Hand-over after the visit to a packaging wholesaler

The wholesaler supplies small dispatch departments that strap pallets by hand. Their packers carry loose coils about, and the strap runs off and tangles. They want a strapping dispenser cart: a two-wheeled hand cart that carries one coil of strap, pays it out beside the pallet and stands by itself. They would take 3,000 a year.

**What it must take**
- 13 mm polypropylene strap on paper cores, 406 mm bore and 420 mm outside. Coils are 140 to 160 mm wide, up to 600 mm across and up to 20 kg.
- A tensioner and seals, 5 kg together, needing a space of 260 x 130 x 80 mm within reach.

**What it must do**
- Pulling strap takes no more than 30 N. When a pull at 1 m/s ends, no more than 1 m runs on. Both hold down to the last turn.
- One person changes the coil without tools.
- It stands on a 10 degree ramp with the heaviest coil and the tools aboard.
- A packer may lean on any control with 100 N without damage.

**Where it lives**
- Unheated, damp loading bays, 0 to 40 °C. The concrete floors are littered with staples.
- It parks in a bay 700 mm wide and 550 mm deep, under a shelf at 1,050 mm.
- Drivers lift it into vans by its handles, sometimes loaded. Without a coil it should weigh no more than 12 kg.

**Money**
- Works cost of 60 euros or less without the coil. They compare prices before anything else.

## Design

**What 20 kg of strap asks of a 12 kg cart**

The heaviest coil weighs 196 N. With the parts that turn with it, I count 250 N. Tools add 50 N, so the loaded cart comes to about 36 kg, or 357 N. A driver lifting it puts 179 N on each handle. The strap guide must take the full 30 N pull. The parking bay and the empty mass press hardest on the layout.

**Which way the coil faces**

With the coil's axis across the cart, like a third wheel, a 600 mm coil alone is deeper than the 550 mm bay, and the cart would have to be shoved in sideways. Laid flat, the coil does not fit either way round. So the axis points forward and the coil stands in front of two uprights, using the 700 mm width.

Each upright is one S235 tube, 23.8 x 1.5 mm, bent back at the top as a handle and forward at the bottom as a foot. This saves joints, which serves the cost aim. Lifting the loaded cart gives 179 N x 208 mm = 37 N·m per tube, or 67 MPa, and about 130 MPa where the right tube is drilled for the brake's pivot.

The feet touch the floor 250 mm ahead of the uprights, and the coil's middle is 120 mm ahead. Behind each lower bend, a 4 mm plate holds the axle 110 mm behind the uprights and reaches the floor with a heel that ends 80 mm behind them. So the cart stands on four feet, with its wheels 4 mm off the floor. Tipped back by about 6 degrees, it comes down on the wheels; fully loaded, that takes about 65 N at the handles.

An axle directly against the bends, 13 mm behind the uprights, would save the plates. But with the wheels on the floor and downhill on a 10 degree ramp, the feet would carry only about 33 N against a downhill pull of 61 N, and the loaded cart would roll away. With tools but no coil, it would tip back at about 7 degrees.

On one wheel, the loaded cart puts 477 N x 110 mm = 52 N·m into the tube above the plate, or 95 MPa. Sideways the feet are only 322 mm apart. At the last turn a 30 N pull on the strap gives 15 N·m, against 17 N·m from the empty cart's weight, and beyond that a wheel catches it.

**A reel held from one side**

A bearing in front of the coil would have to come off at every change, so the reel is carried from behind. A box crossmember, 38 x 19 x 1.6 mm, joins the uprights at 362 mm height. An 85 mm bearing tube passes through it with a nylon bush in each end, their seats 69 mm apart at the middles. With the load 125 mm ahead (a 160 mm coil), the front bush carries 250 x 157 / 69 = 570 N, or 2.2 MPa.

Nylon swells in damp bays. The bush bore starts at 16.06 mm and pressing in closes it by about 0.08. A 15.85 mm journal then keeps 0.13 mm, enough for some swelling.

**Clamping coils from 140 to 160 mm wide**

On a fixed spindle, the clamp nut would rub on the turning reel. At 500 N that costs 500 x 0.15 x 21 mm = 1.6 N·m, and paying out could undo the nut. So the S355 spindle turns with the reel, and the clamp force stays inside the turning group.

The front disc slides on the spindle by a sleeve, and an M12 lever nut pushes it against the coil. The 40 mm thread takes coils of 140 to 160 mm with nothing to set. Friction drives the coil: 500 N x 0.2 x 2 faces x 0.203 m = 41 N·m, against 30 N x 0.3 m = 9 N·m from the strap.

**One disc, used twice**

Both discs are the same pressing, 610 mm across. Its 24 mm hole fits the rear hub's pilot and the front sleeve alike. One set of tools then makes 6,000 a year, which justifies drawing and serves the cost aim. A sloping shoulder enters the core and centres it within about 1 mm; its radius runs out at 405.5 mm, so the core lies on the flat ring.

The mass limit sets the sheet. In 0.91 mm DC01 a disc weighs 2.4 kg. In 1.2 mm the pair would add 1.5 kg and take the cart to 12.9 kg. The thin sheet gets its stiffness from shape: a dished floor, a central dome and a curled rim.

**Stopping the run-on**

A friction brake at the hub would need about 3 N·m. On a 30 mm washer, with friction of 0.15, that takes some 1,700 N of axial force. A roller on the coil's outer turns needs little force and also helps to hold them down.

The roller is rubber, tight on its rod so that it drags. It sits on a sprung arm 203 mm from a pivot on the right upright. The spring, wound 100 degrees on fitting, gives about 3.0 N·m, or 14 to 15 N at the roller. With friction of 0.7 that is 10 N of drag. The heaviest coil and the discs act like 17 kg at the rim: 8.5 J at 1 m/s, stopped in 0.85 m. The bushes add about 3.5 N, so the strap pulls at about 14 N.

The arm is 6.35 mm S355 rod, bent into a loop that guides the strap through a slot of 12 x 97 mm. A 30 N pull gives 5.9 N·m at its root, or 235 MPa, and about 260 with the twist from a strap at the loop's far end. In 5 mm rod it would be 480 MPa, beyond yield.

**A tray between the uprights**

The tools lie in a folded tray of 1.21 mm sheet above the reel. It fills the 298 mm between the tubes and ties them together. Its top is at 835 mm, below the handles.

**Making 3,000 a year**

- Tubes are draw-bent on one die, so both bends share a 75 mm radius.
- Spindle, axle and pivot are turned from bright bar. Flange seat, journal and clip groove are cut in one chucking, because they set the reel's 1 mm end play.
- The tray is laser-cut and folded, with welded corners. The axle brackets are laser-cut and stay flat; both are the same part.
- The arm is formed on a wire bender. The roller goes on before the last two bends close the loop.
- Frame and discs are powder coated after welding, with journals and bearing bore masked. The arm gets air-drying paint, as its rubber roller is already on.

Wheels, grips, foot plugs, bushes, washers, clip, rings, stop pin and weld nut are bought in standard sizes. The wheels have solid rubber tyres because of the staples.

**Putting it together**

1. Weld the frame: crossmember, tubes, axle brackets, axle, bearing tube, tray, brake pivot.
2. Weld flange and rear disc to the spindle, sleeve to the front disc, nut and lever to their boss, and the arm to its boss.
3. Coat the parts. Press in stop pin and bushes; fit grips, plugs and wheels.
4. Pass the spindle through the bushes; fit thrust washer and clip behind.
5. Fit arm and spring, push on the ring, hook the spring.
6. Add coil, front disc and lever nut.

**Check against the brief**

- **Bay:** met. 610 x 473 x 920 mm in a space of 700 x 550 x 1,050 mm; 634 mm wide with the arm at its upper stop.
- **Mass:** not shown yet. The parts as drawn come to 11.4 kg against 12, but weld beads, coating and sheet tolerance are not in that, so a finished cart has to be weighed. Discs 4.7, tubes 2.0, tray 1.3, axle brackets 0.6, the rest 2.8.
- **Coils:** met. On a 160 mm coil the nut has only about 6 mm of full thread, enough for this clamp force.
- **Pull and run-on:** to be tested. About 14 N and 0.85 m, both resting on assumed friction. The roller follows the coil to 410 mm, past the last turn.
- **Coil change:** met, with about 11 turns of the lever nut on a 150 mm coil. The cart must lie on its back, since the rear shoulder alone does not hold a coil upright, so the open tray has to be emptied first. The arm has no parking catch; the new coil pushes it aside. Raising the cart again with the heaviest coil takes about 110 N at the handles.
- **Tools:** met, 296 x 155 x 97 mm inside for the 260 x 130 x 80 mm asked.
- **Lifting:** met for the tubes in a steady lift, about 130 MPa against a yield of 235 MPa with the cart fully loaded. Only their squeeze holds the grips on, so they need a pull-off test at 179 N each.
- **Ramp:** met for tipping and rolling, grip to be tested. The wheels are off the floor, so the cart can't roll. With the heaviest coil and the tools, its centre of mass is 160 mm ahead of the heels' ends and 425 mm up, so it tips only at about 20 degrees. With tools but no coil, it is about 115 mm ahead and 503 mm up, which gives 13 degrees, or 11 once the loose front disc has slid to the rear. A friction of 0.18 keeps the cart from sliding, whichever way it faces; the plugs and the steel heels have still to show that on wet concrete.
- **100 N on a control:** met on the handles, which take 179 N each in lifting; to be tested on the lever. Normally the reel slips under the brake first, at an estimated 700 N of clamp. If someone holds the reel, more than about 6 N·m starts to dish the thin discs. The lever therefore has a reach of only 50 mm, where 100 N gives 5 N·m. With a reach of 120 mm it would give 12 N·m and sink each dome by an estimated 2 mm for good. The price is a firmer hand: 500 N of clamp takes about 2.2 N·m, or 45 N on the lever. Grease on the thread adds clamp force, so the discs must still be tested at 5 N·m.
- **Damp:** bush clearance and the roller's friction to be tested wet, from 0 to 40 °C. The spindle is bare steel and relies on grease against rust.
- **Staples:** met, nothing to puncture.
- **Cost:** not costed. Served by the shared disc, one-piece uprights and standard bought parts; the axle brackets add two plates and their welds.

Other weak spots remain. The loaded cart standing on one wheel puts 190 MPa in the axle, and a sudden drop at least doubles that, past the 355 MPa yield. The axle has to be made thicker before release: at 14 mm the doubled stress would be about 280 MPa, for 0.1 kg more, and a drop test must confirm it. Foot plugs wear, and the heels lose their paint on the floor and rust; they need a plastic shoe, which isn't drawn yet. The brake arm is no control: it takes the strap's 30 N, not 100 N of leaning, which would bend it. The wholesaler still has to be asked whether he sees it that way. With no coil on, an arm let go from its upper stop hits the lower one with about 2 J and may bend a few degrees. That calls for a buffer at the stop or a parking catch; the model has neither.

Open points, which the model that follows can't settle:

- Discs: no release without their test at the lever's full torque, as the brief asks for the 100 N.
- Cost: to be worked out against the 60 euros, part by part and with the welding.

design.py (build123d, millimetres) builds the pieces and their assembly, and ends with product, the parts list, where each made piece names the folder of its shop programs. Its other words: bodies: what moves as one, the first standing still; joins: how the copies of a body hold; joints: a tree, each at 0 in the pose drawn; after: joints that move first; holds_by: the pair that keeps a setting, or hand, or load; stops: copies that meet at the end of a range; springs: their two ends; order: each copy with the way it comes from, and how far; show: about six seconds of the product at work; comes_out: pulls right out; along: threaded on before the wire is fixed; carries: the load of its use; yearly: how many are made in a year; spec: the ratings, loads, sizes and flows of such a product.

FILE: design.py
"""Mobile strapping dispenser for one coil of 13 mm strap on a 406 mm core."""
from math import acos, cos, degrees, pi, radians, sin, sqrt, tan

from build123d import *


# Frame. The uprights stand at y = 0; a size named _AT is a distance in front of them.
TUBE_D, TUBE_R, TUBE_X = 23.812, 75, 161  # 15/16 inch tube; bend radius; half the spacing
TUBE_WALL = 1.5
FOOT_LENGTH, FOOT_SLOPE = 252, 6.5
HANDLE_Z, HANDLE_LENGTH, HANDLE_BEND = 808, 230, 65
CROSS_H, CROSS_W, CROSS_WALL, CROSS_R = 38.1, 19.05, 1.6, 3  # crossmember
CROSS_LENGTH, COPE_D, CROSS_HOLE = 306, 24, 24  # coped to the side tubes and drilled for the bearing tube
TRAY_W, TRAY_D, TRAY_H = 2 * TUBE_X - TUBE_D, 157, 98
TRAY_AT, TRAY_Z = 95, 737
TRAY_T, TRAY_R, TRAY_GAP = 1.21, 1.2, 0.2  # sheet, bend radius and the gap of the welded corners
GRIP_D, GRIP_LENGTH, GRIP_END, GRIP_COLLAR_D, GRIP_COLLAR, GRIP_CAP_D = 30, 102, 4, 33, 5, 31
SQUEEZE, GRIP_SQUEEZE = 0.6, 1.5  # on the diameter: plugs' fins and lever grip; handle grips
EDGE = 0.5  # chamfer on turned ends
PLUG_D, PLUG_HEAD, PLUG_EDGE = 24.5, 4, 3
PLUG_SHANK_D, PLUG_SHANK, PLUG_WALL, FINS, FIN_T, FIN_PITCH = 18, 16, 1.2, 4, 0.9, 3.5
PLUG_SLIT = 2  # lets the finned shank close as it enters the tube

# Wheels
WHEEL_D, WHEEL_W, WHEEL_X, WHEEL_EDGE = 152, 43, 269, 4
GROOVES, GROOVE_PITCH, GROOVE_W, GROOVE_DEPTH, MIDDLE_GROOVE_D = 7, 5, 1, 0.6, 3
RIM_D, RIM_W, RIM_LIP, HUB_D = 134, 42, 3, 22
SPOKES, SPOKE_H, SPOKE_RIDGE, SPOKE_FOOT = 4, 5, 16, 40  # on both faces; the angles that a spoke's ridge and foot span
AXLE_D, JOURNAL_D, AXLE_TIP = 12.7, 10, 4
AXLE_Y, WHEEL_LIFT = 110, 4  # behind the uprights; the wheels hang clear of the floor until the cart is tipped back
BRACKET_T, BRACKET_EDGE, BRACKET_R, AXLE_HOLE = 4, 15, 3, 12.8  # plate; its edge from the axle's middle; its corners
HEEL_Y, HEEL_LENGTH = 80, 30  # the heel's end behind the uprights
BRACKET_TOE = -20, 50  # a corner inside the bend, which the cope cuts off
WHEEL_PLAY, WASHER_T = 0.3, 2  # round the journal and along it; ISO 7089 M10
RING_T = 0.3  # strip of the push-on rings

# Reel
REEL_Z, REAR_AT = 362, 45
COIL_D, COIL_W, STRAP_W, CORE_D = 580, 150, 13, 406  # standard 406 x 150 core
DISC_D, CURL_D, CURL_ANGLE = 610, 6.5, 290
DISC_T = 0.91  # sheet; the rear disc is the front one turned round
SHOULDER_D, FLOOR_D, RECESS = 402, 384, 16  # the shoulder and its radius lie inside the 406 mm core
DISH = 8  # the floor falls toward the dome: as a cone it bears the clamp
DOME_D, DOME_TOP_D, DOME_H, DOME_CROWN = 114, 56, 19, 1.5
DISC_RADII = 4, 100, 4, 6, 3  # dome's top, crown and foot, the floor's edge, the shoulder
DISC_HOLE = 24
FLANGE_D, FLANGE_T, FLANGE_HOLE, PILOT_D, PILOT_H = 53.975, 2.7, 16, 23.8, 6  # backs and centres the rear disc
SLEEVE_D, SLEEVE_WALL, SLEEVE_LENGTH, SLEEVE_PROUD = 23.812, 2.2, 60, 2  # carries the front disc on the spindle
SPINDLE_D, SPINDLE_JOURNAL_D, SPINDLE_TAIL = 19.05, 15.85, 5  # it turns with the reel; the journal leaves room for the nylon bushes to close and swell
TIP_D, TIP_PITCH, TIP_AT, TIP_R = 12, 1.75, 222, 3  # M12
TIP_LENGTH, LEAD_IN = 40, 6  # thread for coils of 140 to 160; a cone leads the hub sleeve on to the bar
BEARING_D, BEARING_BORE, BEARING_LENGTH = 23.812, 18, 85
BUSH_D, BUSH_BORE, BUSH_LENGTH, BUSH_FLANGE_D, BUSH_FLANGE = 18.08, 16.06, 17, 24, 1  # 16 x 18 x 17, pressed in
THRUST_D, THRUST_BORE, THRUST_T, END_PLAY = 30, 17, 3, 1  # ISO 7089 M16
CLIP_D, CLIP_GROOVE_D, CLIP_T, CLIP_GROOVE_W = 23, 12, 1.3, 1.35  # DIN 6799 12
BOSS_D, BOSS_T, BOSS_EDGE = 47, 13, 2.5
BOSS_HOLE, CUP_D, CUP_DEPTH = 15, 38, 6  # hollow behind, so that its rim presses on the dome's edge
NUT_FLATS, NUT_H, NUT_PILOT_D, NUT_PILOT = 19, 10, 14.8, 0.8  # DIN 929 M12
LEVER_D, LEVER_FROM, LEVER_TO, LEVER_ANGLE = 9.525, NUT_FLATS / 2, 54, 198
KNOB_FROM, KNOB_TO, KNOB_MOUTH_D, KNOB_D = 26, 61, 17, 22  # a reach of 50 to the ball's centre spares the discs

# Brake
PIVOT_Z, PIVOT_D, PIVOT_TIP_D, PIVOT_TIP, PIVOT_SHOULDER_AT = 683, 9.525, 8, 5, 79.5
PIVOT_HOLE, PIVOT_TAIL = 9.6, 3  # the pin passes through the tube
ARBOR_D, ARBOR_LENGTH, NOSE_D, BRAKE_BOSS_LENGTH = 15.875, 38, 13.5, 66.5
BRAKE_BORE = 10
PIN_D, PIN_BORE, PIN_LENGTH, PIN_AT, NOTCH_DEPTH = 3, 1.8, 16, 15.5, 5.5  # ISO 8752 stop pin in the boss's notches, under the spring
ARM_LIFT, ARM_DROP = 20, 25  # the notches let the arm rise and fall so far from a full coil
ARM_D, ARM_R, ARM_AT = 6.35, 8, 62
ARM_UPPER, ARM_LOWER, ARM_CRANK, LOOP_W, LOOP_H = 105, 107, 34, 113, 27
ROLLER_D, ROLLER_LENGTH = 23, LOOP_W - 2 * ARM_R
ROLLER_BORE = 6  # tight on the rod, so that it drags
WIRE_D, SPRING_R, SPRING_PITCH, SPRING_TURNS, SPRING_AT = 3.2, 10.8, 3.6, 9, 13.7
TUBE_LEG_ANGLE, TUBE_HOOK_DROP, HOOK_R, ARM_HOOK = 60, 10, 6, 96
SPRING_PRELOAD = 100  # degrees wound on fitting: 14 N on the roller, 12 N at the bare core, 1100 MPa at the upper stop

# Places that follow from the sizes
SLOPE = radians(FOOT_SLOPE)
FOOT_AT, FOOT_Z = FOOT_LENGTH * cos(SLOPE), PLUG_D / 2 * cos(SLOPE) + (PLUG_HEAD - PLUG_EDGE) * sin(SLOPE)
KNEE_Z = FOOT_Z + FOOT_LENGTH * sin(SLOPE)
HANDLE_END = Vector(0, 0, HANDLE_Z) + Vector(0, 0, HANDLE_LENGTH).rotate(Axis.X, -HANDLE_BEND)
BEND_Z = KNEE_Z + TUBE_R * tan(pi / 4 - SLOPE / 2)  # the lower bend's centre
AXLE_Z = WHEEL_D / 2 + WHEEL_LIFT
WASHER_X = (WHEEL_W + WHEEL_PLAY) / 2  # from the wheel's middle
AXLE_SHOULDER, AXLE_END = WHEEL_X - WASHER_X - WASHER_T, WHEEL_X + WASHER_X + WASHER_T + AXLE_TIP
FRONT_AT = REAR_AT + COIL_W
DOME_Z = DOME_H - RECESS - DISH
BOSS_AT, FLANGE_AT = FRONT_AT + DOME_Z + DISC_T, REAR_AT - DOME_Z - DISC_T
BEARING_AT = FLANGE_AT - FLANGE_T - END_PLAY / 2 - BUSH_FLANGE - BEARING_LENGTH
THRUST_AT = BEARING_AT - BUSH_FLANGE - END_PLAY / 2 - THRUST_T
SPINDLE_AT = THRUST_AT - SPINDLE_TAIL
SPINDLE_LENGTH, SPINDLE_JOURNAL = TIP_AT - SPINDLE_AT, FLANGE_AT + PILOT_H - SPINDLE_AT
PIVOT_AT = -TUBE_D / 2 - PIVOT_TAIL
PIVOT_LENGTH = PIVOT_SHOULDER_AT - PIVOT_AT
BRAKE_BOSS_AT = (TUBE_D / 2 + PIVOT_SHOULDER_AT - BRAKE_BOSS_LENGTH) / 2
ARM_END = Vector(ARM_UPPER, 0) + Vector(ARM_LOWER, 0).rotate(Axis.Z, -ARM_CRANK)
TO_REEL = Vector(-TUBE_X, REEL_Z - PIVOT_Z)
# The arm stands where its roller touches the coil.
ARM_SWING = degrees(acos((TO_REEL.length ** 2 + ARM_END.length ** 2 - (COIL_D + ROLLER_D) ** 2 / 4) / (2 * TO_REEL.length * ARM_END.length)))
ARM_ANGLE = ARM_SWING - ARM_END.get_angle(TO_REEL)


def tube_path():
    with BuildLine() as path:
        FilletPolyline((0, -FOOT_AT, FOOT_Z), (0, 0, KNEE_Z), (0, 0, HANDLE_Z), HANDLE_END, radius=TUBE_R)
    return path.wire()


def make_left_tube():
    path = tube_path()
    with BuildPart() as tube:
        with BuildSketch(Plane(path @ 0, z_dir=path % 0)):
            Circle(TUBE_D / 2)
            Circle(TUBE_D / 2 - TUBE_WALL, mode=Mode.SUBTRACT)
        sweep(path=path)
    return tube.part


def make_right_tube():
    with BuildPart() as tube:
        add(make_left_tube())
        with Locations(Location((0, 0, PIVOT_Z), (90, 0, 0))):
            Hole(PIVOT_HOLE / 2, TUBE_D)
    return tube.part


def make_crossmember():
    with BuildPart() as bar:
        with BuildSketch(Plane.YZ):
            RectangleRounded(CROSS_W, CROSS_H, CROSS_R)
            offset(amount=-CROSS_WALL, mode=Mode.SUBTRACT)
        extrude(amount=CROSS_LENGTH / 2, both=True)
        with GridLocations(2 * TUBE_X, 0, 2, 1):
            Hole(COPE_D / 2)
        with Locations(Plane.XZ):
            Hole(CROSS_HOLE / 2)
    return bar.part


def make_tray():
    """A floor with four walls folded up; front and back cover the ends of the sides."""
    bend = TRAY_R + TRAY_T
    with BuildPart() as tray:
        for plane, across, along in ((Plane.YZ, TRAY_D, TRAY_W), (Plane.XZ, TRAY_W, TRAY_D)):
            with BuildSketch(plane):
                with BuildLine():
                    FilletPolyline((-across / 2, TRAY_H), (-across / 2, 0), (across / 2, 0), (across / 2, TRAY_H), radius=bend)
                    offset(amount=TRAY_T, side=Side.LEFT)
                make_face()
            extrude(amount=along / 2 - bend, both=True)
        with Locations((0, 0, (TRAY_H + bend + TRAY_T) / 2)):
            with GridLocations(0, TRAY_D - TRAY_T, 1, 2):
                Box(TRAY_W, TRAY_T, TRAY_H - bend - TRAY_T)
            with GridLocations(TRAY_W - TRAY_T, 0, 2, 1):
                Box(TRAY_T, TRAY_D - 2 * (TRAY_T + TRAY_GAP), TRAY_H - bend - TRAY_T)
    return tray.part


def make_axle():
    with BuildPart() as axle:
        Cylinder(AXLE_D / 2, 2 * AXLE_SHOULDER)
        Cylinder(JOURNAL_D / 2, 2 * AXLE_END)
        ends = axle.faces().sort_by(Axis.Z)
        chamfer(ends[0].edges() + ends[-1].edges(), EDGE)
    return axle.part


def make_axle_bracket():
    """A plate coped to the back of the lower bend; it holds the axle and stands on its heel."""
    back = AXLE_Y + BRACKET_EDGE
    with BuildPart() as bracket:
        with BuildSketch(Plane.YZ) as section:
            Polygon((HEEL_Y - HEEL_LENGTH, 0), (HEEL_Y, 0), (back, AXLE_Z - BRACKET_EDGE), (back, AXLE_Z + BRACKET_EDGE),
                    (0, BEND_Z), BRACKET_TOE, align=None)
            fillet(section.vertices().group_by(Axis.Y)[0] + section.vertices().group_by(Axis.X)[-1], BRACKET_R)
            with Locations((-TUBE_R, BEND_Z)):
                Circle(TUBE_R + COPE_D / 2, mode=Mode.SUBTRACT)
            with Locations((AXLE_Y, AXLE_Z)):
                Circle(AXLE_HOLE / 2, mode=Mode.SUBTRACT)
        extrude(amount=BRACKET_T / 2, both=True)
    return bracket.part


def make_spindle():
    """From the rear: clip groove, journal, the shoulder for the hub flange, plain bar, cone and thread."""
    journal, bar, tip, root = SPINDLE_JOURNAL_D / 2, SPINDLE_D / 2, TIP_D / 2, SPINDLE_LENGTH - TIP_LENGTH
    with BuildPart() as spindle:
        with BuildSketch(Plane.XZ):
            Polygon((0, 0), (journal, 0), (journal, SPINDLE_JOURNAL), (bar, SPINDLE_JOURNAL), (bar, root - LEAD_IN), (tip, root),
                    (tip, SPINDLE_LENGTH), (0, SPINDLE_LENGTH), align=None)
            with Locations((CLIP_GROOVE_D / 2, SPINDLE_TAIL)):
                Rectangle(bar, CLIP_GROOVE_W, align=(Align.MIN, Align.MAX), mode=Mode.SUBTRACT)
        revolve()
        chamfer(spindle.edges().sort_by(Axis.Z)[0], EDGE)
        fillet(spindle.edges().sort_by(Axis.Z)[-1], TIP_R)
    return spindle.part


def make_bearing_tube():
    with BuildPart() as tube:
        add(make_washer(BEARING_BORE, BEARING_D, BEARING_LENGTH))
        chamfer(tube.edges().filter_by(GeomType.CIRCLE).group_by(SortBy.RADIUS)[0], EDGE)
    return tube.part


def make_brake_pivot():
    with BuildPart() as pin:
        with BuildSketch():
            Circle(PIVOT_D / 2)
        extrude(amount=PIVOT_LENGTH)
        with BuildSketch(Plane.XY.offset(PIVOT_LENGTH)):
            Circle(PIVOT_TIP_D / 2)
        extrude(amount=PIVOT_TIP)
        chamfer(pin.edges().sort_by(Axis.Z)[-1], EDGE)
        with Locations(Location((0, 0, PIN_AT - PIVOT_AT), (0, 90, 0))):
            Hole(PIN_D / 2)
    return pin.part


def disc_line(curl=CURL_ANGLE):
    """The face toward the coil: dome, dished floor, shoulder, flat ring and curled rim."""
    crown = ((DOME_D + DOME_TOP_D) / 4, DOME_Z + DOME_CROWN - DOME_H / 2)
    with BuildLine() as line:
        face = FilletPolyline((DISC_HOLE / 2, DOME_Z), (DOME_TOP_D / 2, DOME_Z), crown, (DOME_D / 2, -RECESS - DISH), (FLOOR_D / 2, -RECESS),
                              (SHOULDER_D / 2, 0), ((DISC_D - CURL_D) / 2, 0), radius=DISC_RADII)
        JernArc(face @ 1, face % 1, CURL_D / 2, curl)
    return line.wire()


def make_disc(line=None):
    with BuildPart() as disc:
        with BuildSketch(Plane.XZ):
            with BuildLine():
                add(line or disc_line())
                offset(amount=DISC_T, side=Side.LEFT)
            make_face()
        revolve()
    return disc.part


def make_hub_sleeve():
    return make_washer(SLEEVE_D - 2 * SLEEVE_WALL, SLEEVE_D, SLEEVE_LENGTH)


def make_hub_flange():
    with BuildPart() as flange:
        with BuildSketch():
            Circle(FLANGE_D / 2)
        extrude(amount=-FLANGE_T)
        with BuildSketch():
            Circle(PILOT_D / 2)
        extrude(amount=PILOT_H)
        Hole(FLANGE_HOLE / 2)
        chamfer(flange.edges(Select.LAST).sort_by(Axis.Z)[-1], EDGE)
    return flange.part


def make_lever_boss():
    with BuildPart() as boss:
        with BuildSketch():
            Circle(BOSS_D / 2)
        extrude(amount=BOSS_T)
        chamfer(boss.edges().sort_by(Axis.Z)[-1], BOSS_EDGE)
        with BuildSketch():
            Circle(CUP_D / 2)
        extrude(amount=CUP_DEPTH, mode=Mode.SUBTRACT)
        Hole(BOSS_HOLE / 2)
    return boss.part


def make_lever():
    with BuildPart() as lever:
        with BuildSketch(Plane.YZ.offset(LEVER_FROM)):
            Circle(LEVER_D / 2)
        extrude(amount=LEVER_TO - LEVER_FROM)
    return lever.part


def make_brake_boss():
    with BuildPart() as boss:
        with BuildSketch():
            Circle(ARBOR_D / 2)
        extrude(amount=ARBOR_LENGTH)
        with BuildSketch():
            Circle(NOSE_D / 2)
        extrude(amount=BRAKE_BOSS_LENGTH)
        Hole(BRAKE_BORE / 2)
        with BuildSketch():  # the notches: all that the stop pin sweeps
            for lift in (ARM_LIFT, ARM_LIFT / 2, 0, -ARM_DROP / 2, -ARM_DROP):
                Rectangle(2 * ARBOR_D, PIN_D, rotation=-ARM_ANGLE - lift)
        extrude(amount=NOTCH_DEPTH, mode=Mode.SUBTRACT)
    return boss.part


def arm_path():
    """From the boss over the crank, along the roller's bar and back round the loop that guides the strap."""
    top, out = ARM_END - Vector(LOOP_H, 0).rotate(Axis.Z, -ARM_CRANK), Vector(0, 0, LOOP_W)
    lap = Vector(0, ARM_D + 0.1, -1).rotate(Axis.Z, -ARM_CRANK)  # the loop's end laps the arm and is tack welded
    with BuildLine() as path:
        FilletPolyline((NOSE_D / 2, 0), (ARM_UPPER, 0), ARM_END, ARM_END + out, top + out, top + lap, radius=ARM_R)
    return path.wire()


def make_brake_arm():
    path = arm_path()
    with BuildPart() as arm:
        with BuildSketch(Plane(path @ 0, z_dir=path % 0)):
            Circle(ARM_D / 2)
        sweep(path=path)
    return arm.part


def make_brake_roller():
    return make_washer(ROLLER_BORE, ROLLER_D, ROLLER_LENGTH)


def spring_path():
    """Hook round the tube, coils about the pivot (z), hook over the arm, which lies along x."""
    wind = 360 * SPRING_TURNS + 180 + ARM_ANGLE - TUBE_LEG_ANGLE
    right, up = Vector(1, 0).rotate(Axis.Z, -ARM_ANGLE), Vector(0, 1).rotate(Axis.Z, -ARM_ANGLE)
    reach = (TUBE_D + WIRE_D) / 2
    coils = Helix(SPRING_PITCH, SPRING_PITCH * wind / 360, SPRING_R, center=(0, 0, SPRING_AT)).edge().rotate(Axis.Z, -90 - wind)
    start, end = coils @ 0, coils @ 1
    leg = right.rotate(Axis.Z, TUBE_LEG_ANGLE)
    front = start + leg * (reach - start.dot(right)) / leg.dot(right)
    back = Vector(front.X, front.Y, -reach) - up * TUBE_HOOK_DROP
    crest = (ARM_D + WIRE_D) / 2 - HOOK_R
    with BuildLine() as path:
        FilletPolyline(back - right * reach, back, front, start, radius=1.5 * HOOK_R)
        add(coils)
        rise = FilletPolyline(end, end + (2 * HOOK_R, 0), (ARM_HOOK, crest - HOOK_R - 1, ARM_AT + HOOK_R), (ARM_HOOK, crest, ARM_AT + HOOK_R), radius=HOOK_R)
        hook = TangentArc(rise @ 1, (ARM_HOOK, crest, ARM_AT - HOOK_R), tangent=(0, 1, 0))
        Line(hook @ 1, hook @ 1 + hook % 1 * HOOK_R)
    return path.wire()


def make_spring():
    path = spring_path()
    with BuildPart() as spring:
        with BuildSketch(Plane(path @ 0, z_dir=path % 0)):
            Circle(WIRE_D / 2)
        sweep(path=path, is_frenet=True)
    return spring.part


def make_washer(bore, outside, thickness):
    with BuildPart() as washer:
        with BuildSketch():
            Circle(outside / 2)
            Circle(bore / 2, mode=Mode.SUBTRACT)
        extrude(amount=thickness)
    return washer.part


# Bought parts

def make_grip():
    """The tube's end lies at z = 0."""
    bore, mouth = (TUBE_D - GRIP_SQUEEZE) / 2, GRIP_END - GRIP_LENGTH
    with BuildPart() as grip:
        with BuildSketch(Plane.XZ) as section:
            Polygon((0, 0), (bore, 0), (bore, mouth), (GRIP_COLLAR_D / 2, mouth), (GRIP_COLLAR_D / 2, mouth + GRIP_COLLAR / 2), (GRIP_D / 2, mouth + GRIP_COLLAR),
                    (GRIP_D / 2, -GRIP_COLLAR), (GRIP_CAP_D / 2, -GRIP_COLLAR), (GRIP_CAP_D / 2, GRIP_END), (0, GRIP_END), align=None)
            fillet(section.vertices().group_by(Axis.Y)[-1].sort_by(Axis.X)[-1], GRIP_END)
        revolve()
    return grip.part


def make_lever_grip():
    """A tapered knob with a ball end, whose centre is the origin."""
    mouth = KNOB_FROM - KNOB_TO + KNOB_D / 2
    with BuildPart() as knob:
        with BuildSketch(Plane.XZ):
            with BuildLine():
                Polyline((0, KNOB_D / 2), (0, mouth), (KNOB_MOUTH_D / 2, mouth), (KNOB_D / 2, 0))
                CenterArc((0, 0), KNOB_D / 2, 0, 90)
            make_face()
        revolve()
        fillet(knob.edges().sort_by(Axis.Z)[0], 1.5)
        with Locations(Location((0, 0, mouth), (180, 0, 0))):
            Hole((LEVER_D - SQUEEZE) / 2, LEVER_TO - KNOB_FROM)
    return knob.part


def make_foot_plug():
    with BuildPart() as plug:
        with BuildSketch():
            Circle(PLUG_D / 2)
        extrude(amount=PLUG_HEAD)
        fillet(plug.edges().sort_by(Axis.Z)[-1], PLUG_EDGE)
        with BuildSketch():
            Circle(PLUG_SHANK_D / 2)
        extrude(amount=-PLUG_SHANK)
        with Locations(*[(0, 0, -(k + 1) * FIN_PITCH) for k in range(FINS)]):
            Cylinder((TUBE_D + SQUEEZE) / 2 - TUBE_WALL, FIN_T)
        with BuildSketch(Plane.XY.offset(-PLUG_SHANK)):
            Circle(PLUG_SHANK_D / 2 - PLUG_WALL)
        extrude(amount=PLUG_SHANK + PLUG_HEAD - 1.25 * PLUG_WALL, mode=Mode.SUBTRACT)
        with BuildSketch(Plane.XY.offset(-PLUG_SHANK)):
            Rectangle(PLUG_SLIT, PLUG_D)
        extrude(amount=PLUG_SHANK - PLUG_WALL, mode=Mode.SUBTRACT)
    return plug.part

def make_wheel_centre():
    """Each face is sunk between four wedge-shaped spokes with sloping flanks."""
    with BuildPart() as pocket:
        for x in (HUB_D / 2, RIM_D / 2):
            top, foot = (x * tan(pi / SPOKES - radians(spoke) / 2) for spoke in (SPOKE_RIDGE, SPOKE_FOOT))
            floor = RIM_W / 2 - SPOKE_H * x / (RIM_D / 2)
            with BuildSketch(Plane.YZ.offset(x)):
                Polygon((-foot, floor), (foot, floor), (top, RIM_W / 2), (-top, RIM_W / 2), align=None)
        loft(ruled=True)
        Cylinder(RIM_D / 2 - RIM_LIP, WHEEL_W, mode=Mode.INTERSECT)
    with BuildPart() as centre:
        Cylinder(RIM_D / 2, RIM_W)
        Cylinder(HUB_D / 2 - EDGE, WHEEL_W)
        with Locations(Rotation(0, 0, 0), Rotation(180, 0, 0)), PolarLocations(0, SPOKES, 180 / SPOKES):
            add(pocket.part, mode=Mode.SUBTRACT)
        Hole((JOURNAL_D + WHEEL_PLAY) / 2)
    return centre.part


def make_tyre():
    with BuildPart() as tyre:
        with BuildSketch(Plane.XZ) as section:
            with Locations((RIM_D / 2, 0)):
                Rectangle((WHEEL_D - RIM_D) / 2, WHEEL_W, align=(Align.MIN, Align.CENTER))
            fillet(section.vertices().group_by(Axis.X)[-1], WHEEL_EDGE)
            with Locations((WHEEL_D / 2, 0)):
                Circle(MIDDLE_GROOVE_D / 2, mode=Mode.SUBTRACT)
                with GridLocations(0, GROOVE_PITCH, 1, GROOVES):
                    Rectangle(2 * GROOVE_DEPTH, GROOVE_W, mode=Mode.SUBTRACT)
        revolve()
    return tyre.part


def make_bush():
    with BuildPart() as bush:
        with BuildSketch():
            Circle(BUSH_FLANGE_D / 2)
        extrude(amount=BUSH_FLANGE)
        with BuildSketch():
            Circle(BUSH_D / 2)
        extrude(amount=BUSH_FLANGE - BUSH_LENGTH)
        Hole(BUSH_BORE / 2)
    return bush.part


def make_spindle_clip():
    with BuildPart() as clip:
        with BuildSketch():
            Circle(CLIP_D / 2)
            Circle(CLIP_GROOVE_D / 2, mode=Mode.SUBTRACT)
            Rectangle(CLIP_D, 0.87 * CLIP_GROOVE_D, align=(Align.MIN, Align.CENTER), mode=Mode.SUBTRACT)
        extrude(amount=CLIP_T)
    return clip.part


def make_push_on_ring(shaft, outside, height):
    bite, root = shaft / 2 - 0.04, outside / 2 - 2
    with BuildPart() as ring:
        with BuildSketch(Plane.XZ):
            Polygon((bite, height), (bite, height - RING_T), (root, 0), (outside / 2, 0), (outside / 2, RING_T), (root, RING_T), align=None)
        revolve()
        with PolarLocations(shaft / 2, 6):
            Box(2 * root - shaft, 0.8, 2 * height, mode=Mode.SUBTRACT)
    return ring.part

def make_centre_nut():
    with BuildPart() as nut:
        with BuildSketch():
            Circle(0.58 * NUT_FLATS)
        extrude(amount=NUT_H)
        chamfer(nut.edges().sort_by(Axis.Z)[-1], 0.075 * NUT_FLATS)
        with BuildSketch():
            RegularPolygon(NUT_FLATS / 2, 6, major_radius=False)
        extrude(amount=NUT_H, mode=Mode.INTERSECT)
        with BuildSketch():
            Circle(NUT_PILOT_D / 2)
        extrude(amount=-NUT_PILOT)
        Hole(TIP_D / 2)
    return nut.part


def make_strap_coil():
    # Strap and paperboard core as one ring, without the free end that goes through the brake's loop
    with BuildPart() as coil:
        with BuildSketch(Plane.XZ):
            with Locations((CORE_D / 2, 0)):
                Rectangle((COIL_D - CORE_D) / 2, COIL_W, align=(Align.MIN, Align.CENTER))
            with Locations((COIL_D / 2, 0)), GridLocations(0, STRAP_W, 1, COIL_W // STRAP_W):
                Rectangle(1, 0.6, mode=Mode.SUBTRACT)
        revolve()
    return coil.part


def on_reel(at, turn=0, facing=1):
    return Location((0, -at, REEL_Z), (90 * facing, 0, turn))


def on_pivot(at, turn=ARM_ANGLE):
    return Location((TUBE_X, -at, PIVOT_Z), (90, 0, turn))


def on_axle(side, out=0):
    return Location((side * (WHEEL_X + out), AXLE_Y, AXLE_Z), (0, 90 * side, 0))


if __name__ == "__main__":
    sides = (-1, 1)
    grip, plug, centre, tyre, disc, bush = make_grip(), make_foot_plug(), make_wheel_centre(), make_tyre(), make_disc(), make_bush()
    bracket, washer, wheel_ring = make_axle_bracket(), make_washer(10.5, 20, WASHER_T), make_push_on_ring(JOURNAL_D, 18.4, 1.9)
    on_lever = on_reel(BOSS_AT + BOSS_T + LEVER_D / 2, LEVER_ANGLE)
    assembly = Compound(children=[
        Location((-TUBE_X, 0, 0)) * make_left_tube(),  # Left tube-1
        Location((TUBE_X, 0, 0)) * make_right_tube(),  # Right tube-1
        Location((0, 0, REEL_Z)) * make_crossmember(),  # Crossmember-1
        Location((0, TRAY_D / 2 - TRAY_AT, TRAY_Z)) * make_tray(),  # Tray-1
        *[Location((s * TUBE_X, 0, 0)) * bracket for s in sides],  # Axle bracket
        Location((0, AXLE_Y, AXLE_Z), (0, 90, 0)) * make_axle(),  # Axle-1
        on_reel(BEARING_AT) * make_bearing_tube(),  # Bearing tube-1
        on_pivot(PIVOT_AT, 0) * make_brake_pivot(),  # Brake pivot-1
        on_pivot(PIN_AT, 0) * Location((-PIN_LENGTH / 2, 0, 0), (0, 90, 0)) * make_washer(PIN_BORE, PIN_D, PIN_LENGTH),  # Stop pin-1
        *[Location(HANDLE_END + (s * TUBE_X, 0, 0), (-HANDLE_BEND, 0, 0)) * grip for s in sides],  # Grip
        *[Location((s * TUBE_X, -FOOT_AT, FOOT_Z), (90 + FOOT_SLOPE, 0, 0)) * plug for s in sides],  # Foot plug
        *[on_axle(s) * centre for s in sides],  # Wheel centre
        *[on_axle(s) * tyre for s in sides],  # Tyre
        *[on_axle(s, out) * washer for s in sides for out in (-WASHER_X - WASHER_T, WASHER_X)],  # Wheel washer
        *[on_axle(s, WASHER_X + WASHER_T) * wheel_ring for s in sides],  # Wheel ring
        on_reel(BEARING_AT, facing=-1) * bush,  # Bush-1
        on_reel(BEARING_AT + BEARING_LENGTH) * bush,  # Bush-2
        on_reel(SPINDLE_AT) * make_spindle(),  # Spindle-1
        on_reel(THRUST_AT) * make_washer(THRUST_BORE, THRUST_D, THRUST_T),  # Thrust washer-1
        on_reel(THRUST_AT - CLIP_T, -90) * make_spindle_clip(),  # Spindle clip-1
        on_reel(FLANGE_AT) * make_hub_flange(),  # Hub flange-1
        on_reel(REAR_AT, facing=-1) * disc,  # Disc-1
        on_reel(FRONT_AT) * disc,  # Disc-2
        on_reel(BOSS_AT + SLEEVE_PROUD - SLEEVE_LENGTH) * make_hub_sleeve(),  # Hub sleeve-1
        on_reel(REAR_AT + COIL_W / 2) * make_strap_coil(),  # Strap coil-1
        on_reel(BOSS_AT + BOSS_T, LEVER_ANGLE + 30) * make_centre_nut(),  # Centre nut-1
        on_reel(BOSS_AT) * make_lever_boss(),  # Lever boss-1
        on_lever * make_lever(),  # Lever-1
        on_lever * Location((KNOB_TO - KNOB_D / 2, 0, 0), (0, 90, 0)) * make_lever_grip(),  # Lever grip-1
        on_pivot(BRAKE_BOSS_AT) * make_brake_boss(),  # Brake boss-1
        on_pivot(ARM_AT) * make_brake_arm(),  # Brake arm-1
        on_pivot(ARM_AT + ARM_R) * Location(ARM_END) * make_brake_roller(),  # Brake roller-1
        on_pivot(0) * make_spring(),  # Spring-1
        on_pivot(PIVOT_SHOULDER_AT) * make_push_on_ring(PIVOT_TIP_D, 15.3, 1.3),  # Pivot ring-1
    ])

LIGHT_BLUE, DARK_BLUE = "#5b93d3 paint", "#2c4fa6 paint"
FRONT, BACK = [0, -1, 0], [0, 1, 0]
SPRING_ENDS = [(on_pivot(0) * Location(spring_path() @ k)).position for k in (0, 1)]
NUT_OFF, LIFT_OFF = 360 * 11, 200
WHEEL = "6 inch wheel, 152 x 43, with a PP centre, a grooved solid rubber tyre and a 10 mm plain bore"


def made(folder, material, finish, **more):
    return {"folder": folder, "material": material, "finish": finish, **more}


def bought(name, material, finish, **more):
    return {"bought": name, "material": material, "finish": finish, **more}


def put(copy, way, travel):
    return {"put": [copy], "from": way, "travel": travel}


product = {
    "name": "Mobile strapping dispenser",
    "yearly": 3000,
    "pieces": {
        "Left tube": made("left_tube", "mild steel S235", LIGHT_BLUE),
        "Right tube": made("right_tube", "mild steel S235", LIGHT_BLUE),
        "Crossmember": made("crossmember", "mild steel S235", LIGHT_BLUE),
        "Tray": made("tray", "steel DC01", LIGHT_BLUE),
        "Axle bracket": made("axle_bracket", "mild steel S235", LIGHT_BLUE),
        "Axle": made("axle", "structural steel S355", LIGHT_BLUE),
        "Bearing tube": made("bearing_tube", "mild steel S235", LIGHT_BLUE),
        "Brake pivot": made("brake_pivot", "mild steel S235", LIGHT_BLUE),
        # Masked when the rear disc is coated, and greased on assembly
        "Spindle": made("spindle", "structural steel S355", "steel",
                        threads=[{"male": True, "d": TIP_D, "pitch": TIP_PITCH, "from": [0, 0, SPINDLE_LENGTH - TIP_LENGTH], "to": [0, 0, SPINDLE_LENGTH]}]),
        "Hub flange": made("hub_flange", "mild steel S235", DARK_BLUE),
        "Hub sleeve": made("hub_sleeve", "mild steel S235", DARK_BLUE),
        "Disc": made("disc", "steel DC01", DARK_BLUE),
        "Lever boss": made("lever_boss", "mild steel S235", "zinc steel"),
        "Lever": made("lever", "structural steel S355", "zinc steel"),
        "Brake boss": made("brake_boss", "mild steel S235", LIGHT_BLUE),
        "Brake arm": made("brake_arm", "structural steel S355", LIGHT_BLUE),
        "Brake roller": made("brake_roller", "rubber CR", "black rubber"),
        "Spring": made("spring", "spring steel", "zinc steel", flexible=True),
        "Grip": bought("closed handle grip for 24 mm tube, 30 x 102", "TPE", "black rubber"),
        "Lever grip": bought("tapered push-on handle for 3/8 inch rod, 22 x 35", "TPE", "black plastic"),
        "Foot plug": bought("ribbed end plug for 24 x 1.5 tube", "LDPE", "black plastic", flexible=True),
        "Wheel centre": bought(WHEEL, "PP", "#f1eee2 plastic", grams=130),  # hollow inside
        "Tyre": bought(WHEEL, "rubber NR", "black rubber"),
        "Wheel washer": {"bought": "ISO7089 M10"},
        "Wheel ring": bought("push-on retaining ring for a 10 mm shaft", "spring steel", "zinc steel", flexible=True),
        "Pivot ring": bought("push-on retaining ring for an 8 mm shaft", "spring steel", "blackened steel", flexible=True),
        "Stop pin": bought("spring pin ISO 8752, 3 x 16", "spring steel", "blackened steel"),
        "Bush": bought("flanged plain bearing 16 x 18 x 17", "PA6", "white plastic"),
        "Thrust washer": {"bought": "ISO7089 M16"},
        "Spindle clip": {"bought": "DIN6799 12"},
        "Centre nut": bought("hexagon weld nut DIN 929 M12", "steel", "zinc steel",  # plated with the lever, once it is welded on
                             threads=[{"male": False, "d": TIP_D, "pitch": TIP_PITCH, "from": [0, 0, -NUT_PILOT], "to": [0, 0, NUT_H]}]),
        "Strap coil": bought("coil of 13 mm PP strap on a 406 x 150 core", "PP", "#35332f plastic", grams=12000, prop=True),
    },
    "bodies": {
        "frame": ["Left tube-1", "Right tube-1"],
        "reel": ["Spindle-1", "Hub flange-1", "Disc-1", "Thrust washer-1", "Spindle clip-1"],
        "coil": ["Strap coil-1"],
        "front disc": ["Disc-2", "Hub sleeve-1"],
        "lever nut": ["Lever boss-1", "Centre nut-1", "Lever-1", "Lever grip-1"],
        "brake": ["Brake boss-1", "Brake arm-1", "Brake roller-1"],
        "left wheel": ["Wheel centre-1", "Tyre-1"],
        "right wheel": ["Wheel centre-2", "Tyre-2"],
    },
    "joins": [
        # MIG welds, made before coating. The bearing tube is welded to both walls, the brake pivot from behind, the lever along both sides.
        # The rear disc is spot welded to its flange in six places, the front disc TIG welded to its sleeve, the centre nut projection welded.
        # The tray's corners and the end of the brake's loop are welded too, each within one piece; no bead is drawn
        *[[piece, tube, "weld"] for piece in ("Crossmember-1", "Tray-1") for tube in ("Left tube-1", "Right tube-1")],
        ["Axle bracket-1", "Left tube-1", "weld"], ["Axle bracket-2", "Right tube-1", "weld"],
        ["Axle-1", "Axle bracket-1", "weld"], ["Axle-1", "Axle bracket-2", "weld"],
        ["Bearing tube-1", "Crossmember-1", "weld"], ["Brake pivot-1", "Right tube-1", "weld"],
        ["Hub flange-1", "Spindle-1", "weld"], ["Disc-1", "Hub flange-1", "weld"], ["Disc-2", "Hub sleeve-1", "weld"],
        ["Centre nut-1", "Lever boss-1", "weld"], ["Lever-1", "Lever boss-1", "weld"], ["Brake arm-1", "Brake boss-1", "weld"],
        ["Grip-1", "Left tube-1", "press"], ["Grip-2", "Right tube-1", "press"],
        ["Foot plug-1", "Left tube-1", "press"], ["Foot plug-2", "Right tube-1", "press"],
        ["Bush-1", "Bearing tube-1", "press"], ["Bush-2", "Bearing tube-1", "press"],
        ["Lever grip-1", "Lever-1", "press"], ["Stop pin-1", "Brake pivot-1", "press"],
        ["Brake roller-1", "Brake arm-1", "press"],  # too tight for the coil to turn it; a hand twists it to a fresh face
        ["Wheel ring-1", "Axle-1", "clamp"], ["Wheel ring-2", "Axle-1", "clamp"], ["Pivot ring-1", "Brake pivot-1", "clamp"],
    ],
    "joints": [
        {"name": "reel", "type": "hinge", "on": "frame", "moves": "reel", "at": [0, -REAR_AT, REEL_Z], "axis": FRONT},
        # At 0 the lever nut touches, wherever the coil's width puts the disc. One turn more clamps with 500 N; at about 700 N the reel slips under the brake.
        {"name": "clamp", "type": "screw", "on": "reel", "moves": "lever nut", "at": [0, -BOSS_AT, REEL_Z], "axis": FRONT,
         "pitch": TIP_PITCH, "range": [0, NUT_OFF], "comes_out": True, "holds_by": ["Lever boss-1", "Disc-2"]},
        {"name": "front disc", "type": "slide", "on": "reel", "moves": "front disc", "at": [0, -FRONT_AT, REEL_Z], "axis": FRONT,
         "range": [0, LIFT_OFF], "after": {"clamp": NUT_OFF}, "comes_out": True},
        {"name": "coil", "type": "slide", "on": "reel", "moves": "coil", "at": [0, -REAR_AT, REEL_Z], "axis": FRONT,
         "range": [0, LIFT_OFF], "after": {"clamp": NUT_OFF, "front disc": LIFT_OFF}, "comes_out": True},
        # A full coil holds the arm at 0. It follows the coil down nearly to the core at -25, so its whole swing is free once the coil is off.
        {"name": "brake", "type": "hinge", "on": "frame", "moves": "brake", "at": [TUBE_X, -ARM_AT, PIVOT_Z], "axis": FRONT,
         "range": [-ARM_DROP, ARM_LIFT], "after": {"clamp": NUT_OFF, "front disc": LIFT_OFF, "coil": LIFT_OFF}},
        {"name": "left wheel", "type": "hinge", "on": "frame", "moves": "left wheel", "at": [-WHEEL_X, AXLE_Y, AXLE_Z], "axis": [1, 0, 0]},
        {"name": "right wheel", "type": "hinge", "on": "frame", "moves": "right wheel", "at": [WHEEL_X, AXLE_Y, AXLE_Z], "axis": [1, 0, 0]},
    ],
    "stops": [*[{"joint": "brake", "at": end, "between": ["Brake boss-1", "Stop pin-1"]} for end in (-ARM_DROP, ARM_LIFT)],
              {"joint": "clamp", "at": 0, "between": ["Lever boss-1", "Disc-2"]},
              {"joint": "front disc", "at": 0, "between": ["Disc-2", "Strap coil-1"]},
              {"joint": "coil", "at": 0, "between": ["Strap coil-1", "Disc-1"]}],
    "springs": [{"copy": "Spring-1", "from": ["frame", SPRING_ENDS[0]], "to": ["brake", SPRING_ENDS[1]]}],
    "order": [
        {"put": ["Crossmember-1"]},
        put("Left tube-1", [-1, 0, 0], 30), put("Right tube-1", [1, 0, 0], 30),
        put("Axle bracket-1", BACK, 30), put("Axle bracket-2", BACK, 30), put("Axle-1", [1, 0, 0], 480),
        put("Bearing tube-1", FRONT, 60), put("Tray-1", FRONT, 170), put("Brake pivot-1", FRONT, 40),
        put("Stop pin-1", [1, 0, 0], 20), put("Bush-1", BACK, 30), put("Bush-2", FRONT, 30),
        {"put": ["Grip-1", "Grip-2"], "from": (HANDLE_END - (0, 0, HANDLE_Z)).normalized(), "travel": 110},
        {"put": ["Foot plug-1", "Foot plug-2"], "from": [0, -cos(SLOPE), -sin(SLOPE)], "travel": 25},
        *[step for k, way in ((1, [-1, 0, 0]), (2, [1, 0, 0])) for step in (
            put(f"Wheel washer-{2 * k - 1}", way, 60), {"put": [f"Wheel centre-{k}", f"Tyre-{k}"], "from": way, "travel": 60},
            put(f"Wheel washer-{2 * k}", way, 15), put(f"Wheel ring-{k}", way, 15))],
        {"group": "hub", "steps": [{"put": ["Spindle-1"]}, put("Hub flange-1", BACK, 120), put("Disc-1", FRONT, 200)]},
        put("@hub", FRONT, 260), put("Thrust washer-1", BACK, 20), put("Spindle clip-1", [0, 0, 1], 25),
        # The roller is pushed along the rod before the loop's last two bends are made.
        # The spring's coils go on straight; once the arm is on its pivot, the hooks are sprung round the tube and over the arm
        {"group": "arm", "steps": [{"put": ["Brake arm-1"]}, {"put": ["Brake roller-1"], "along": "Brake arm-1"},
                                   put("Brake boss-1", BACK, 30), put("Spring-1", BACK, 70)]},
        put("@arm", FRONT, 200), put("Pivot ring-1", FRONT, 15),
        # A coil is loaded with the cart on its back: lowered left of the roller, slid across so that it pushes the arm aside, and dropped on the shoulder.
        put("Strap coil-1", FRONT, 230),
        {"group": "cover", "steps": [{"put": ["Disc-2"]}, put("Hub sleeve-1", BACK, 30)]}, put("@cover", FRONT, 100),
        {"group": "nut", "steps": [{"put": ["Lever boss-1"]}, put("Centre nut-1", FRONT, 20), put("Lever-1", FRONT, 20),
                                   put("Lever grip-1", Vector(1, 0, 0).rotate(Axis.Y, -LEVER_ANGLE), 60)]},
        put("@nut", FRONT, 70),
    ],
    "carries": [{"on": ["Disc-1", "Disc-2"], "newtons": 200}, {"on": ["Tray-1"], "newtons": 50}],  # the heaviest coil, 20 kg; seals and a tensioner
    "spec": {"size": [610, 473, 920], "grams": 11400,
             "loads": [{"on": "Brake arm-1", "newtons": 30, "way": [1, 0, 0]}, {"joint": "clamp", "newtons": 100}]},  # the strap's pull; a hand on the lever
    "show": [
        {"move": {"clamp": 360}, "seconds": 0.8}, {"move": {"clamp": 0}, "seconds": 0.8},
        {"move": {"brake": 10}, "seconds": 0.6}, {"move": {"reel": -540}, "seconds": 2.4, "steady": True},
        {"move": {"brake": 0, "reel": -690}, "seconds": 0.8}, {"move": {"reel": -720}, "seconds": 0.6},
    ],
}
